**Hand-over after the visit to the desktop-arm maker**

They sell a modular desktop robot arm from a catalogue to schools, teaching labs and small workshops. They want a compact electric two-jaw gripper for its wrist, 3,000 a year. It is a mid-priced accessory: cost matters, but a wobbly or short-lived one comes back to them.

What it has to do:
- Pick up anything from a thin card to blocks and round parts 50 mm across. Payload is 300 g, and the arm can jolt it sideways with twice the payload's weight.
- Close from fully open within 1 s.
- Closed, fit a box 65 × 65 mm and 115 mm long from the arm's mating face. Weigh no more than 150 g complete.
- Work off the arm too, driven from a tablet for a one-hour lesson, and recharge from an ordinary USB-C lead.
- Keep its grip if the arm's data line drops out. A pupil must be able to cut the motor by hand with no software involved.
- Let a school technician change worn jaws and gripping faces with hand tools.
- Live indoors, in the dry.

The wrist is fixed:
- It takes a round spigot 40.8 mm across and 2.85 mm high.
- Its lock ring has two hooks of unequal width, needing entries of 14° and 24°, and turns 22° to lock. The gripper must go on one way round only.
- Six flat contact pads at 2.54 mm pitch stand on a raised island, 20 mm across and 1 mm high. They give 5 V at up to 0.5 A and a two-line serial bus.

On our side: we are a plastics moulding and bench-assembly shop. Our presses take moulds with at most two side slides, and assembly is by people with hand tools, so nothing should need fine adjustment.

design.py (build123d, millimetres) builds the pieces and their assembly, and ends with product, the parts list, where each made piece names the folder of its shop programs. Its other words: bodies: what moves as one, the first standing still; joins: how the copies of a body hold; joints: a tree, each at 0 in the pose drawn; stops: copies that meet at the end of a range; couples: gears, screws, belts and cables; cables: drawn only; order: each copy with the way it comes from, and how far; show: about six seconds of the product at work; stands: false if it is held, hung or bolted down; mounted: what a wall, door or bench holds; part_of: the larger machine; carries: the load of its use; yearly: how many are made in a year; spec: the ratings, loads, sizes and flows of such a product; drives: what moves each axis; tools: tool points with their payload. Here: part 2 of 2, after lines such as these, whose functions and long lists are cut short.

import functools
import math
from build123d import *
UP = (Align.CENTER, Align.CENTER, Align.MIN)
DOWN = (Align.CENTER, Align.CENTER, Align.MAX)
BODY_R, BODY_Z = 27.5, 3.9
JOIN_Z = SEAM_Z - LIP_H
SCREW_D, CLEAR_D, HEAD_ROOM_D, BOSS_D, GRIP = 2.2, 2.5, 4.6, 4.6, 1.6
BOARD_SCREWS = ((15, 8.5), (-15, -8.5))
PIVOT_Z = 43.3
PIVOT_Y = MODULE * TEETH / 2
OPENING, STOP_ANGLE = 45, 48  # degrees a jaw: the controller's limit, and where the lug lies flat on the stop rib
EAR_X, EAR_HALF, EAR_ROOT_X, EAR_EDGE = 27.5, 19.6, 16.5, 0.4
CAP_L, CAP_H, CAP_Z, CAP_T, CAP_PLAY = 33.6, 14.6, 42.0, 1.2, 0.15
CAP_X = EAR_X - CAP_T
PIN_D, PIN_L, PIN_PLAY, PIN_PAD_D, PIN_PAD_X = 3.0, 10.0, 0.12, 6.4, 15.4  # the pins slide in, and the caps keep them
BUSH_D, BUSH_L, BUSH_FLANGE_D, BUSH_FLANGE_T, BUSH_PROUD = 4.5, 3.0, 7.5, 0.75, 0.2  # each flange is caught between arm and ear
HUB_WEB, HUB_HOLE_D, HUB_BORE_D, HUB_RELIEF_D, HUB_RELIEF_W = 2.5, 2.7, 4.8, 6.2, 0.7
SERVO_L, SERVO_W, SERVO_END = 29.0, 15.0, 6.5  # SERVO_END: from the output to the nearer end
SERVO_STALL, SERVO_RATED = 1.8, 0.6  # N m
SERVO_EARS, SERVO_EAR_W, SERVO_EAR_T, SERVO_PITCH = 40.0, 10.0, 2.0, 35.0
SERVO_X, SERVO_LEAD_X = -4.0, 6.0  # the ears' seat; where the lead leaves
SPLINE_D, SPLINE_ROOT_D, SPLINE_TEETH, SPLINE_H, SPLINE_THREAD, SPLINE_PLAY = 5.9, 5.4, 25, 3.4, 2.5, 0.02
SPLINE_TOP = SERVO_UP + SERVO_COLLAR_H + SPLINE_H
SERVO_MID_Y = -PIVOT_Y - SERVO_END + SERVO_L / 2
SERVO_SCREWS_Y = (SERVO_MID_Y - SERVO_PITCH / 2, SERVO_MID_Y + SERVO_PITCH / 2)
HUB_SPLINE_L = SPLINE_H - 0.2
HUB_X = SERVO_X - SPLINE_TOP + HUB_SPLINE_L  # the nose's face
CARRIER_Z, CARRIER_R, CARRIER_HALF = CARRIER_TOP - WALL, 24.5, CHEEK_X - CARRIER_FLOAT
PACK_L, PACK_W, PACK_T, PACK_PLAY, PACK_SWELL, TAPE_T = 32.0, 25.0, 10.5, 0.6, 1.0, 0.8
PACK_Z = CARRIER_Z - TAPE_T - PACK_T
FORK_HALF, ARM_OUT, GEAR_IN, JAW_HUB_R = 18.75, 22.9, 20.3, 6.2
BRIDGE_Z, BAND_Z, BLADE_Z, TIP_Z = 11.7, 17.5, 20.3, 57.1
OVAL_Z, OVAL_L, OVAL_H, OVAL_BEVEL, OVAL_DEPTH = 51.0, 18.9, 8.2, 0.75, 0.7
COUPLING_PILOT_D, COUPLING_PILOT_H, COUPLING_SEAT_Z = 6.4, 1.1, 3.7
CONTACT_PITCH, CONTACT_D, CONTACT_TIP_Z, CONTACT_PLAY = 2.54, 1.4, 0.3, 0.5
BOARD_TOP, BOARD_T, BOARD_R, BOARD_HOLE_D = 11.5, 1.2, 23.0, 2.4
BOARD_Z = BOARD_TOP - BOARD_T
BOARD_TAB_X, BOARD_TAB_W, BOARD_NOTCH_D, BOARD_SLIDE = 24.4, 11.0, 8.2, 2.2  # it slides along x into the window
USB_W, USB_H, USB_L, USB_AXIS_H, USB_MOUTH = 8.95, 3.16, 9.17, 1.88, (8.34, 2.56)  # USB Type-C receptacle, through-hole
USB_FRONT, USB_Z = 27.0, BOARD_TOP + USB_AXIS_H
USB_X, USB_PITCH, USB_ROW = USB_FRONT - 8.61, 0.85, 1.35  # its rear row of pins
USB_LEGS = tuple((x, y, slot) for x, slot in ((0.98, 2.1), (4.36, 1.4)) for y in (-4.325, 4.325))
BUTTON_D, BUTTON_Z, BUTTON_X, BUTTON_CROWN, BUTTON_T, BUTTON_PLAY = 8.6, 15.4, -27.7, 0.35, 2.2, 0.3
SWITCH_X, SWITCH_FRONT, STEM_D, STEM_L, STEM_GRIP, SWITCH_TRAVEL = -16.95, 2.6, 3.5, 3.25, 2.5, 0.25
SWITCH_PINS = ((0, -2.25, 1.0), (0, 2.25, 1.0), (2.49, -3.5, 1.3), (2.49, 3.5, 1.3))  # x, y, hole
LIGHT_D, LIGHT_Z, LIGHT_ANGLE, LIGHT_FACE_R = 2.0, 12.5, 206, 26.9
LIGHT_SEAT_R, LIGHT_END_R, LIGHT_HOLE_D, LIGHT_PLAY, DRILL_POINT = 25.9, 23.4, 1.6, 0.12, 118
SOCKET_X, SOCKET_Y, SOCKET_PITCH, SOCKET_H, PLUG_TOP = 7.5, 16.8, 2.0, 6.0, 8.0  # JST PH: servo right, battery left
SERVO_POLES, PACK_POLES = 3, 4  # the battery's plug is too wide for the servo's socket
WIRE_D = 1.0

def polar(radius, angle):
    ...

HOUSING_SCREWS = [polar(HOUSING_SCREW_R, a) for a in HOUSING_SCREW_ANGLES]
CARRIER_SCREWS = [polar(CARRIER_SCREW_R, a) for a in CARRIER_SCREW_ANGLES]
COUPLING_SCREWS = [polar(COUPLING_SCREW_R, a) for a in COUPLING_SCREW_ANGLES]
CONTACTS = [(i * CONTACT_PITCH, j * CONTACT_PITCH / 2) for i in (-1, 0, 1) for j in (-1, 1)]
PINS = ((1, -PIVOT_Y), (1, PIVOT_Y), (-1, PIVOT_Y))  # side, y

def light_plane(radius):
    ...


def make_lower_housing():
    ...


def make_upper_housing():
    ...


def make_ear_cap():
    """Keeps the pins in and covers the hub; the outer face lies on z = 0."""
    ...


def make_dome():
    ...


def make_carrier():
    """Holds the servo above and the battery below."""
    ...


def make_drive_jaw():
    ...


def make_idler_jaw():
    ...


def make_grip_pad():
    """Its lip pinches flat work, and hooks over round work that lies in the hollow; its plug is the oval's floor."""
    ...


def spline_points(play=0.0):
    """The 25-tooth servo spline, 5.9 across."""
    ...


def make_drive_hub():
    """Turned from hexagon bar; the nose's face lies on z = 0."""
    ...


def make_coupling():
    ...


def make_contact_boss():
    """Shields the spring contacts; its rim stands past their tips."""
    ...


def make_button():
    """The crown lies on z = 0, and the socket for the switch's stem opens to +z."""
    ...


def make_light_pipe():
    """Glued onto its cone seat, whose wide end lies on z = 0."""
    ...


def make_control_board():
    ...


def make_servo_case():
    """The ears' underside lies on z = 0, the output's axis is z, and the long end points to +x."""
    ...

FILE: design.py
def make_servo_output():
    with BuildPart() as output:
        with Locations((0, 0, SPLINE_TOP - SPLINE_H)):
            Cylinder(SPLINE_D / 2, 4.95, align=DOWN)
        with BuildSketch(Plane.XY.offset(SPLINE_TOP)):
            Polygon(*spline_points(), align=None)
        extrude(amount=-SPLINE_H)
        with Locations((0, 0, SPLINE_TOP)):
            Cylinder(SPLINE_THREAD / 2, 5, align=DOWN, mode=Mode.SUBTRACT)
    return output.part


def make_battery():
    with BuildPart() as pack:
        Box(PACK_L, PACK_W, PACK_T, align=UP)
        fillet(pack.edges().filter_by(Axis.X), 1)
    return pack.part


def make_foam_tape():
    with BuildPart() as tape:
        Box(PACK_L - 4, PACK_W - 7, TAPE_T, align=UP)
    return tape.part


def make_pivot_pin():
    with BuildPart() as pin:
        Cylinder(PIN_D / 2, PIN_L, align=UP)
        chamfer(pin.edges().filter_by(GeomType.CIRCLE), 0.3)
    return pin.part


def make_pivot_bush():
    """The flange's underside lies on z = 0."""
    with BuildPart() as bush:
        Cylinder(BUSH_D / 2, BUSH_L - BUSH_FLANGE_T, align=DOWN)
        chamfer(bush.edges().sort_by(Axis.Z)[0], 0.3)
        Cylinder(BUSH_FLANGE_D / 2, BUSH_FLANGE_T, align=UP)
        Cylinder(PIN_D / 2 + 0.03, 2 * BUSH_L, mode=Mode.SUBTRACT)
    return bush.part


def tapping_screw(length):
    """Pan head; the thread is a plain shank"""
    with BuildPart() as screw:
        with BuildSketch(Plane.XZ):
            Polygon((0, -length), (0.2, -length), (SCREW_D / 2, 1.76 - length), (SCREW_D / 2, 0), (2.1, 0), (2.1, 1.06), (1.4, 1.83), (0, 1.83), align=None)
        revolve(axis=Axis.Z)
        with BuildSketch(Plane.XY.offset(1.83)):  # cross recess
            Rectangle(2.2, 0.5)
            Rectangle(0.5, 2.2)
        extrude(amount=-1, mode=Mode.SUBTRACT)
    return screw.part


def make_short_screw():
    return tapping_screw(6)


def make_medium_screw():
    return tapping_screw(8)


def make_long_screw():
    return tapping_screw(16)


def make_hub_screw():
    with BuildPart() as screw:
        Cylinder(SPLINE_THREAD / 2, 6, align=DOWN)
        Cylinder(2.25, 2.5, align=UP)
        chamfer([screw.edges().sort_by(Axis.Z)[k] for k in (0, -1)], 0.25)
        with BuildSketch(Plane.XY.offset(2.5)):
            RegularPolygon(1, 6, major_radius=False)
        extrude(amount=-1.35, mode=Mode.SUBTRACT)
    return screw.part


def make_usb_socket():
    """The board's top lies on z = 0, and the mouth opens to +x."""
    mouth, tail = Plane.YZ.offset(USB_FRONT - USB_X), BOARD_T + 0.8
    with BuildPart() as socket:
        with BuildSketch(mouth):
            with Locations((0, USB_AXIS_H)):
                RectangleRounded(USB_W, USB_H, 1.5)
        extrude(amount=-USB_L)
        with Locations((USB_ROW / 2, 0, 0)):  # the insulator's foot, and its pins
            Box(USB_ROW + 1, 8 * USB_PITCH, 1, align=UP)
            with GridLocations(USB_ROW, USB_PITCH, 2, 8):
                Box(0.2, 0.2, tail, align=DOWN)
        for x, y, length in USB_LEGS:
            with Locations((x, y, USB_AXIS_H)):
                Box(length - 0.5, 0.28, USB_AXIS_H + tail, align=DOWN)
        with BuildSketch(mouth):
            with Locations((0, USB_AXIS_H)):
                RectangleRounded(*USB_MOUTH, 1.2)
        extrude(amount=-6.2, mode=Mode.SUBTRACT)
        with Locations((USB_FRONT - USB_X - 6.2, 0, USB_AXIS_H)):  # tongue
            Box(4.45, 6.69, 0.7, align=(Align.MIN, Align.CENTER, Align.CENTER))
    return socket.part


def make_switch_body():
    """The board's top lies on z = 0, and the stem points to -x."""
    height = BUTTON_Z - BOARD_TOP
    with BuildPart() as body:
        with Locations((-SWITCH_FRONT, 0, 0)):
            Box(3.6, 7.4, height + 3.2, align=(Align.MIN, Align.CENTER, Align.MIN))
            with GridLocations(0, 7, 1, 2):  # the bracket's sides
                Box(5.9, 0.4, height, align=(Align.MIN, Align.CENTER, Align.MIN))
        for x, y, hole in SWITCH_PINS:
            with Locations((x, y, 0)):
                Box(hole - 0.4, 0.4, 3, align=DOWN)
        with Locations(Plane((-SWITCH_FRONT, 0, height), z_dir=(1, 0, 0))):
            Cylinder(STEM_D / 2 + 0.05, 2 + SWITCH_TRAVEL, align=UP, mode=Mode.SUBTRACT)
        with Locations(Plane((1 - SWITCH_FRONT, 0, height), z_dir=(1, 0, 0))):
            Cylinder(STEM_D / 2 + 0.55, 1 + SWITCH_TRAVEL, align=UP, mode=Mode.SUBTRACT)
    return body.part


def make_switch_stem():
    with BuildPart() as stem:
        with Locations(Plane((2 - SWITCH_FRONT, 0, BUTTON_Z - BOARD_TOP), z_dir=(-1, 0, 0))):
            Cylinder(STEM_D / 2, STEM_L + 2, align=UP)
            Cylinder(STEM_D / 2 + 0.5, 1, align=UP)
    return stem.part


def ph_socket(poles):
    span = (poles - 1) * SOCKET_PITCH
    with BuildPart() as socket:
        with Locations((0, -0.55, 0)):
            Box(span + 3.9, 4.5, SOCKET_H, align=UP)
        with Locations((0, -0.55, SOCKET_H)):
            Box(span + 2.9, 3.5, SOCKET_H - 1.5, align=DOWN, mode=Mode.SUBTRACT)
        with Locations((0, 1.5, SOCKET_H)):  # keyway
            Box(span - 1, 1, SOCKET_H - 1.5, align=DOWN, mode=Mode.SUBTRACT)
        with GridLocations(SOCKET_PITCH, 0, poles, 1):
            Box(0.5, 0.5, 3.4, align=DOWN)
    return socket.part


def ph_plug(poles):
    span = (poles - 1) * SOCKET_PITCH
    with BuildPart() as plug:
        with Locations((0, -0.55, 1.5)):
            Box(span + 2.94, 3.5, PLUG_TOP - 1.5, align=UP)  # friction lock
        with Locations((0, -0.55, PLUG_TOP)):
            Box(span + 3.8, 4.4, 1, align=DOWN)
        with Locations((0, 1.4, 2.5)):  # key
            Box(span - 1.2, 0.5, PLUG_TOP - 3, align=UP)
        with Locations((0, 0, PLUG_TOP)):
            with GridLocations(SOCKET_PITCH, 0, poles, 1):
                Box(1.4, 1.4, 1, align=DOWN, mode=Mode.SUBTRACT)
    return plug.part


def make_lead_socket():
    return ph_socket(SERVO_POLES)


def make_lead_plug():
    return ph_plug(SERVO_POLES)


def make_battery_socket():
    return ph_socket(PACK_POLES)


def make_battery_plug():
    return ph_plug(PACK_POLES)


def make_contact_block():
    """The board's underside lies on z = 0."""
    length = BOARD_Z - CONTACT_TIP_Z
    with BuildPart() as block:
        with Locations(*CONTACTS):
            Cylinder(0.45, length, align=DOWN)
        fillet(block.edges().group_by(Axis.Z)[0], 0.4)
        Box(3 * CONTACT_PITCH, 2 * CONTACT_PITCH, 2.5, align=DOWN)
        with Locations(*CONTACTS):
            Cylinder(CONTACT_D / 2, length - 1.6, align=DOWN)
            Cylinder(0.4, BOARD_T + 1, align=UP)
    return block.part


# ---------------------------------------------------------------- assembly

FRONT = Location((0, -PIVOT_Y, PIVOT_Z))
REAR = Location((0, PIVOT_Y, PIVOT_Z), (0, 0, 180))


def across(x, y, z, way):
    """A place whose z points along X, with its x along Y."""
    return Plane((x, y, z), x_dir=(0, 1, 0), z_dir=(way, 0, 0)).location


def from_below(x, y, z):
    return Location((x, y, z), (180, 0, 0))


if __name__ == "__main__":
    cap, pad, pin, bush = make_ear_cap(), make_grip_pad(), make_pivot_pin(), make_pivot_bush()
    short_screw, medium_screw, long_screw = make_short_screw(), make_medium_screw(), make_long_screw()
    on_servo = across(SERVO_X, -PIVOT_Y, PIVOT_Z, -1)
    on_switch = Location((SWITCH_X, 0, BOARD_TOP))
    on_lead_socket, on_battery_socket = (Location((s * SOCKET_X, SOCKET_Y, BOARD_TOP)) for s in (1, -1))
    assembly = Compound(children=[
        Location() * make_lower_housing(),  # Lower housing-1
        Location() * make_upper_housing(),  # Upper housing-1
        *[across(s * EAR_X, 0, CAP_Z, -s) * cap for s in (1, -1)],  # Ear cap
        Location() * make_dome(),  # Dome-1
        Location() * make_carrier(),  # Carrier-1
        FRONT * make_drive_jaw(),  # Drive jaw-1
        REAR * make_idler_jaw(),  # Idler jaw-1
        *[place * pad for place in (FRONT, REAR)],  # Grip pad
        across(HUB_X, -PIVOT_Y, PIVOT_Z, -1) * make_drive_hub(),  # Drive hub-1
        Location() * make_coupling(),  # Coupling-1
        Location() * make_contact_boss(),  # Contact boss-1
        across(BUTTON_X, 0, BUTTON_Z, 1) * make_button(),  # Button-1
        light_plane(LIGHT_SEAT_R).location * make_light_pipe(),  # Light pipe-1
        Location((0, 0, BOARD_Z)) * make_control_board(),  # Control board-1
        on_servo * make_servo_case(),  # Servo case-1
        on_servo * make_servo_output(),  # Servo output-1
        Location((0, 0, PACK_Z)) * make_battery(),  # Battery-1
        Location((0, 0, CARRIER_Z - TAPE_T)) * make_foam_tape(),  # Foam tape-1
        *[across(s * CAP_X, y, PIVOT_Z, -s) * pin for s, y in PINS],  # Pivot pin
        *[across(s * (ARM_OUT + BUSH_PROUD - BUSH_FLANGE_T), y, PIVOT_Z, s) * bush for s, y in PINS],  # Pivot bush
        across(HUB_X - HUB_SPLINE_L - HUB_WEB, -PIVOT_Y, PIVOT_Z, -1) * make_hub_screw(),  # Hub screw-1
        Location((USB_X, 0, BOARD_TOP)) * make_usb_socket(),  # USB socket-1
        on_switch * make_switch_body(),  # Switch body-1
        on_switch * make_switch_stem(),  # Switch stem-1
        on_lead_socket * make_lead_socket(),  # Lead socket-1
        on_lead_socket * make_lead_plug(),  # Lead plug-1
        on_battery_socket * make_battery_socket(),  # Battery socket-1
        on_battery_socket * make_battery_plug(),  # Battery plug-1
        Location((0, 0, BOARD_Z)) * make_contact_block(),  # Contact block-1
        *[Location((x, y, BOARD_TOP)) * short_screw for x, y in BOARD_SCREWS],  # Short screw
        *[from_below(x, y, COUPLING_SEAT_Z) * short_screw for x, y in COUPLING_SCREWS],  # Short screw
        *[across(SERVO_X - SERVO_EAR_T, y, PIVOT_Z, -1) * medium_screw for y in SERVO_SCREWS_Y],  # Medium screw
        *[from_below(x, y, JOIN_Z - GRIP) * medium_screw for x, y in HOUSING_SCREWS],  # Medium screw
        *[from_below(x, y, CARRIER_Z) * long_screw for x, y in CARRIER_SCREWS],  # Long screw
    ])


def copies(name, first, last):
    return [f"{name}-{k}" for k in range(first, last + 1)]


def lead(ends, colours):
    """Wires side by side, along rows of (point, direction, step from wire to wire)."""
    middle = (len(colours) - 1) / 2
    return [{"d": WIRE_D, "finish": f"{colour} pvc", "through": [["frame", [p + (k - middle) * s for p, s in zip(point, step)], list(way)] for point, way, step in ends]}
            for k, colour in enumerate(colours)]


SERVO_TAIL_Y = SERVO_MID_Y + SERVO_L / 2
# Each lead lies in a loop beside the battery, long enough to plug it in with the head held aside
LOOP_X, LOOP_END_Y, WIRE_PITCH = 20.6, -9.0, 1.1
OUT_Z, BACK_Z = PACK_Z + 5.8, PACK_Z - 1.8


def service_loop(side):
    x, turn, plug_z = side * LOOP_X, (OUT_Z - BACK_Z) / 2, BOARD_TOP + PLUG_TOP
    return [((x, LOOP_END_Y + turn, OUT_Z), (0, -1, 0), (0, 0, WIRE_PITCH)),
            ((x, LOOP_END_Y, OUT_Z - turn), (0, 0, -1), (0, -WIRE_PITCH, 0)),
            ((x, LOOP_END_Y + turn, BACK_Z), (0, 1, 0), (0, 0, -WIRE_PITCH)),
            ((x, 5, BACK_Z), (0, 1, 0), (0, 0, -WIRE_PITCH)),
            ((side * (SOCKET_X + 5.5), SOCKET_Y, plug_z + 4.5), (-side, 0, 0), (0, 0, -WIRE_PITCH)),
            ((side * SOCKET_X, SOCKET_Y, plug_z), (0, 0, -1), (side * SOCKET_PITCH, 0, 0))]


SERVO_LEAD = [((SERVO_LEAD_X, SERVO_TAIL_Y, PIVOT_Z), (0, 1, 0), (WIRE_PITCH, 0, 0)),
              ((SERVO_LEAD_X, SERVO_TAIL_Y + 4.5, PIVOT_Z - 4.5), (0, 0, -1), (WIRE_PITCH, 0, 0)),
              ((SERVO_LEAD_X, SERVO_TAIL_Y + 4.5, OUT_Z + 4.5), (0, 0, -1), (WIRE_PITCH, 0, 0)),
              ((SERVO_LEAD_X + 4.5, SERVO_TAIL_Y + 4.5, OUT_Z), (1, 0, 0), (0, 0, WIRE_PITCH)),
              ((LOOP_X, 8, OUT_Z), (0, -1, 0), (0, 0, WIRE_PITCH)),
              *service_loop(1)]
PACK_LEAD = [((-PACK_L / 2, 9, OUT_Z), (-1, 0, 0), (0, 0, WIRE_PITCH)),
             ((-LOOP_X, 4.5, OUT_Z), (0, -1, 0), (0, 0, WIRE_PITCH)),
             *service_loop(-1)]

SERVO = ("serial bus servo 29 x 15 x 27.5, aluminium case, steel gears, two ball bearings, potentiometer, "
         f"{SERVO_STALL} N m and 1.5 A stall at 7.4 V, 0.35 s per 60 deg, with torque limit, overload and temperature cut-out")
SWITCH = "tactile switch 6 x 6, right angle, stem 5.85, 3.6 N, 12 V 0.05 A"
WHITE, GREY = "#f4f4f0 plastic", "#949494 plastic"
X, Y, Z = [1, 0, 0], [0, 1, 0], [0, 0, 1]
LEFT, BELOW = [-1, 0, 0], [0, 0, -1]

product = {
    "name": "Two-jaw module for a desktop arm",
    "yearly": 3000,
    "pieces": {
        "Lower housing": {"folder": "lower_housing", "material": "PC-ABS", "finish": WHITE},
        "Upper housing": {"folder": "upper_housing", "material": "PC-ABS", "finish": WHITE},
        "Ear cap": {"folder": "ear_cap", "material": "PC-ABS", "finish": WHITE},
        "Dome": {"folder": "dome", "material": "ABS", "finish": "#707070 plastic"},
        "Carrier": {"folder": "carrier", "material": "PA6-GF30", "finish": "black plastic"},
        "Drive jaw": {"folder": "drive_jaw", "material": "PA6-GF30", "finish": GREY},
        "Idler jaw": {"folder": "idler_jaw", "material": "PA6-GF30", "finish": GREY},
        "Grip pad": {"folder": "grip_pad", "material": "silicone", "finish": "#909090 rubber"},
        "Drive hub": {"folder": "drive_hub", "material": "stainless steel 303", "finish": "stainless steel"},
        "Coupling": {"folder": "coupling", "material": "PA6-GF30", "finish": "#404040 plastic"},
        "Contact boss": {"folder": "contact_boss", "material": "PC-ABS", "finish": WHITE},
        "Button": {"folder": "button", "material": "PC-ABS", "finish": WHITE},
        "Light pipe": {"folder": "light_pipe", "material": "PC", "finish": "clear"},
        "Control board": {"folder": "control_board", "material": "FR4", "finish": "green"},
        "Servo case": {"bought": SERVO, "material": "aluminium", "finish": "black anodised aluminium", "grams": 30},
        "Servo output": {"bought": SERVO, "material": "steel", "finish": "steel", "grams": 2,
                         "threads": [{"male": False, "d": SPLINE_THREAD, "pitch": 0.45, "from": [0, 0, SPLINE_TOP], "to": [0, 0, SPLINE_TOP - 5]}]},
        "Battery": {"bought": "lithium polymer pack 2S, 7.4 V, 350 mAh, 3 A, with protection board, centre tap and a 10k thermistor on its cells", "material": "foil pouch, lithium polymer",
                    "finish": "#2a5db0 plastic", "grams": 17},
        "Foam tape": {"bought": "double-sided foam tape 28 x 18 x 0.8", "material": "foam", "finish": "dark grey foam", "grams": 0.1},
        "Pivot pin": {"bought": "ISO2338 3x10"},
        "Pivot bush": {"bought": f"flanged plain bush {PIN_D:g} x {BUSH_D:g} x {BUSH_L:g}, flange {BUSH_FLANGE_D:g}, plastic", "material": "filled pa6 with solid lubricant", "finish": "dark grey plastic", "grams": 0.08},
        "Hub screw": {"bought": "ISO4762 M2.5x6"},
        "Short screw": {"bought": "TAPPING 2.2x6"},
        "Medium screw": {"bought": "TAPPING 2.2x8"},
        "Long screw": {"bought": "TAPPING 2.2x16"},
        "USB socket": {"bought": "USB-C socket GCT USB4085, 16 pins, through-hole, 5 V 3 A", "material": "stainless steel", "finish": "steel", "grams": 0.6},
        "Switch body": {"bought": SWITCH, "material": "pa6", "finish": "black plastic", "grams": 0.5},
        "Switch stem": {"bought": SWITCH, "material": "pom", "finish": "grey plastic", "grams": 0.07},
        "Lead socket": {"bought": "JST PH board socket B3B-PH-K, 3 poles, 2 A", "material": "pa6", "finish": "#eee8d5 plastic", "grams": 0.2},
        "Lead plug": {"bought": "JST PH plug PHR-3 with crimp contacts, 2 A", "material": "pa6", "finish": "#eee8d5 plastic", "grams": 0.15},
        "Battery socket": {"bought": "JST PH board socket B4B-PH-K, 4 poles, 2 A", "material": "pa6", "finish": "#eee8d5 plastic", "grams": 0.25},
        "Battery plug": {"bought": "JST PH plug PHR-4 with crimp contacts, 2 A", "material": "pa6", "finish": "#eee8d5 plastic", "grams": 0.2},
        "Contact block": {"bought": "spring contact header 2 x 3, 2.54 pitch, 10 high, 2 A a pin", "material": "brass", "finish": "gold", "grams": 0.8},
    },
    "bodies": {
        "frame": ["Lower housing-1"],
        "drive jaw": ["Drive jaw-1", "Grip pad-1", "Pivot bush-1", "Drive hub-1", "Hub screw-1", "Servo output-1"],
        "idler jaw": ["Idler jaw-1", "Grip pad-2", "Pivot bush-2", "Pivot bush-3"],
        "button": ["Button-1", "Switch stem-1"],
    },
    "joins": [
        *[[name, "Upper housing-1", "press"] for name in copies("Ear cap", 1, 2)],
        ["Pivot bush-1", "Drive jaw-1", "press"], ["Pivot bush-2", "Idler jaw-1", "press"], ["Pivot bush-3", "Idler jaw-1", "press"],
        ["Grip pad-1", "Drive jaw-1", "snap"], ["Grip pad-2", "Idler jaw-1", "snap"],  # the rubber head is squeezed past the window's ledge
        ["Drive hub-1", "Drive jaw-1", "press"],
        ["Hub screw-1", "Servo output-1", "glue"],  # medium threadlocker
        ["Button-1", "Switch stem-1", "press"],  # a slit socket that springs onto the stem
        ["Light pipe-1", "Lower housing-1", "glue"],
        ["Foam tape-1", "Carrier-1", "glue"], ["Battery-1", "Foam tape-1", "glue"], ["Battery-1", "Carrier-1", "snap"],  # the glue is the tape's own
        *[[name, "Control board-1", "solder"] for name in ("USB socket-1", "Switch body-1", "Contact block-1", "Lead socket-1", "Battery socket-1")],
        ["Lead plug-1", "Lead socket-1", "press"], ["Battery plug-1", "Battery socket-1", "press"],  # keyed plugs with a friction lock, pulled by hand
    ],
    "joints": [
        {"name": "drive jaw", "type": "hinge", "on": "frame", "moves": "drive jaw", "at": [0, -PIVOT_Y, PIVOT_Z], "axis": X, "range": [0, OPENING]},
        {"name": "idler jaw", "type": "hinge", "on": "frame", "moves": "idler jaw", "at": [0, PIVOT_Y, PIVOT_Z], "axis": X, "range": [-OPENING, 0]},
        {"name": "button", "type": "slide", "on": "frame", "moves": "button", "at": [BUTTON_X, 0, BUTTON_Z], "axis": X, "range": [0, SWITCH_TRAVEL]},
    ],
    "stops": [
        {"joint": "drive jaw", "at": 0, "between": ["Grip pad-1", "Grip pad-2"]},
        {"joint": "button", "at": 0, "between": ["Switch stem-1", "Switch body-1"]},
        {"joint": "button", "at": SWITCH_TRAVEL, "between": ["Switch stem-1", "Switch body-1"]},
    ],
    "couples": [{"follows": "idler jaw", "drive": "drive jaw", "ratio": -1, "between": ["Idler jaw-1", "Drive jaw-1"]}],
    # Rated is a third of the servo's stall, and its torque limit is set there. Each pad's lip, 54 from the pivot, then presses with 5.6 N: with a friction
    # of 0.8 the two hold 8.9 N, three times the payload's weight, and with 0.6 they hold 6.7 N. The payload is an estimate, the speed the controller's limit.
    "drives": [{"joint": "drive jaw", "by": ["Servo case-1", "Servo output-1"], "rated": SERVO_RATED, "peak": SERVO_STALL, "speed": 60, "brake": False}],
    "tools": [{"on": "Grip pad-1", "at": [0, 0, PIVOT_Z + OVAL_Z], "payload_kg": 0.3}],
    "carries": [{"on": ["Grip pad-1", "Grip pad-2"], "newtons": 6, "way": X}],  # the payload, sideways, at twice its weight

    # Rails: 5 V, 0.5 A from the USB-C socket J1 or the arm's contacts J2, each through a diode, to the charger U1, which gives up to 0.28 A.
    #        Battery, 7.4 V: red and black wires of its lead to BT1, then the 2 A fuse F1. Centre tap (white) and thermistor (yellow) go to U1.
    #        Servo rail, 7.4 V, 1.7 A peak: from F1 through the main switch Q1 and the shunt to J3, red and brown wires. Its serial line: orange wire from U3.
    #        3.3 V, 0.1 A from U2, for the radio controller U3, the current amplifier U4, the bus driver U5 and the LED. U2 is fed from behind Q1, or from
    #        the 5 V inlet, so U3 runs whenever there is a charge, and sets U1 over I2C to 0.25 A, with 50 mA of precharge and 50 mA at the end.
    # The servo has its own driver, potentiometer and controller. A grip is held, powered, at its torque limit: 0.5 A in the motor at a third's duty,
    # which is 1.2 W and 0.17 A from the rail, less than the arm refills. On a lost bus the jaws keep their grip.
    # From 60 C in the servo U3 lowers the limit to 0.45 N m; at 70 C or on overload the servo cuts out by itself.
    # The button works the on/off circuit U6, with no firmware between: two CMOS flip-flops with Schmitt inputs, fed from F1 ahead of Q1, and reset when the battery is plugged in.
    # One drives Q1. The other notes, at the start of each press (debounced, 20 ms), whether Q1 was closed. If it was, Q1 opens at once and stays open while the button is held.
    # If it was open, it closes once the button has been held for 1 s without a break. Off, the battery gives about 25 uA.
    # There is no brake: put the work down before switching off.
    "cables": lead(SERVO_LEAD, ("brown", "red", "orange")) + lead(PACK_LEAD, ("yellow", "white", "black", "red")),
    # Service: a blade lifts the caps, tweezers draw the pins and a puller the hub, and the jaws lift away. Three screws part the housings for board, leads and battery.
    "order": [
        {"group": "drive", "steps": [
            {"put": ["Carrier-1"]},
            {"put": ["Servo case-1", "Servo output-1"], "from": Z, "travel": 20},
            {"put": copies("Medium screw", 1, 2), "from": LEFT, "travel": 15},  # with the servo's side flat on the carrier
            {"put": ["Foam tape-1"], "from": BELOW, "travel": 20},
            {"put": ["Battery-1"], "from": BELOW, "travel": 20}]},
        {"group": "jaws", "steps": [
            {"group": "front jaw", "steps": [
                {"put": ["Drive jaw-1"]},
                {"put": ["Pivot bush-1"], "from": X, "travel": 10},
                {"put": ["Grip pad-1"], "from": Y, "travel": 15}]},
            {"group": "rear jaw", "steps": [
                {"put": ["Idler jaw-1"]},
                {"put": ["Pivot bush-2"], "from": X, "travel": 10},
                {"put": ["Pivot bush-3"], "from": LEFT, "travel": 10},
                {"put": ["Grip pad-2"], "from": [0, -1, 0], "travel": 15}]},
            {"put": ["@front jaw"]},
            {"put": ["@rear jaw"], "from": Y, "travel": 20}]},
        {"group": "head", "steps": [
            {"put": ["Upper housing-1"]},
            {"put": ["Dome-1"], "from": Z, "travel": 20},
            {"put": ["@jaws"], "from": Z, "travel": 30},
            {"put": copies("Pivot pin", 1, 2), "from": X, "travel": 15},
            {"put": ["Pivot pin-3"], "from": LEFT, "travel": 15},
            {"put": ["@drive"], "from": BELOW, "travel": 35},  # with the head upside down; the servo's collar slides between its guides
            {"put": ["Drive hub-1"], "from": LEFT, "travel": 20},  # about 130 N, which the slot's inner wall takes: the servo is still free to give way
            {"put": ["Hub screw-1"], "from": LEFT, "travel": 20},  # draws the servo up to the hub
            {"put": copies("Long screw", 1, 3), "from": BELOW, "travel": 30},  # fix the carrier where the hub has put it
            {"put": ["Ear cap-1"], "from": X, "travel": 10},
            {"put": ["Ear cap-2"], "from": LEFT, "travel": 10}]},
        {"group": "electronics", "steps": [
            {"put": ["Control board-1"]},
            {"put": ["USB socket-1", "Lead socket-1", "Battery socket-1"], "from": Z, "travel": 10},
            {"put": ["Switch body-1", "Switch stem-1"], "from": Z, "travel": 10},
            {"put": ["Contact block-1"], "from": BELOW, "travel": 10}]},
        {"put": ["Lower housing-1"]},
        {"put": ["@electronics"], "path": [[-BOARD_SLIDE, 0, 0], [0, 0, 35]]},
        {"put": copies("Short screw", 1, 2), "from": Z, "travel": 30},
        {"put": ["Button-1"], "from": LEFT, "travel": 12},
        {"put": ["Light pipe-1"], "from": [*polar(1, LIGHT_ANGLE), 0], "travel": 8},
        {"put": ["Lead plug-1", "Battery plug-1"], "from": Z, "travel": 25},  # they hang on their leads from the head, which is held aside
        {"put": ["@head"], "from": Z, "travel": 20},
        {"put": copies("Medium screw", 3, 5), "from": BELOW, "travel": 35},
        {"put": ["Contact boss-1"], "from": BELOW, "travel": 10},
        {"put": ["Coupling-1"], "from": BELOW, "travel": 10},
        {"put": copies("Short screw", 3, 5), "from": BELOW, "travel": 12},
    ],
    "show": [
        {"move": {"button": SWITCH_TRAVEL}, "seconds": 0.3},
        {"move": {"button": SWITCH_TRAVEL}, "seconds": 1},  # only a long press switches on
        {"move": {"button": 0}, "seconds": 0.3},
        {"light": True, "seconds": 0.4},
        {"move": {"drive jaw": OPENING}, "seconds": 1},
        {"move": {"drive jaw": 10}, "seconds": 1},
        {"move": {"drive jaw": 10}, "seconds": 1},
        {"move": {"drive jaw": OPENING}, "seconds": 1},
        {"move": {"drive jaw": 0}, "seconds": 1},
    ],
    "stands": False,  # it hangs on the arm's wrist
    "mounted": ["Coupling-1"],
    "part_of": "modular desktop robot arm",
    "spec": {
        "size": [2 * BODY_R, 2 * BODY_R, PIVOT_Z + TIP_Z],
        "grams": 125,
        "volts": 7.4,
        "work": [{"drive": "drive jaw", "by": "motor", "out": "idler jaw", "travel": OPENING, "newtons": 300, "rated": 1000 * SERVO_RATED}],  # N mm
        "loads": [{"joint": "drive jaw", "newton_metres": SERVO_STALL}],  # the servo's stall
    },
}
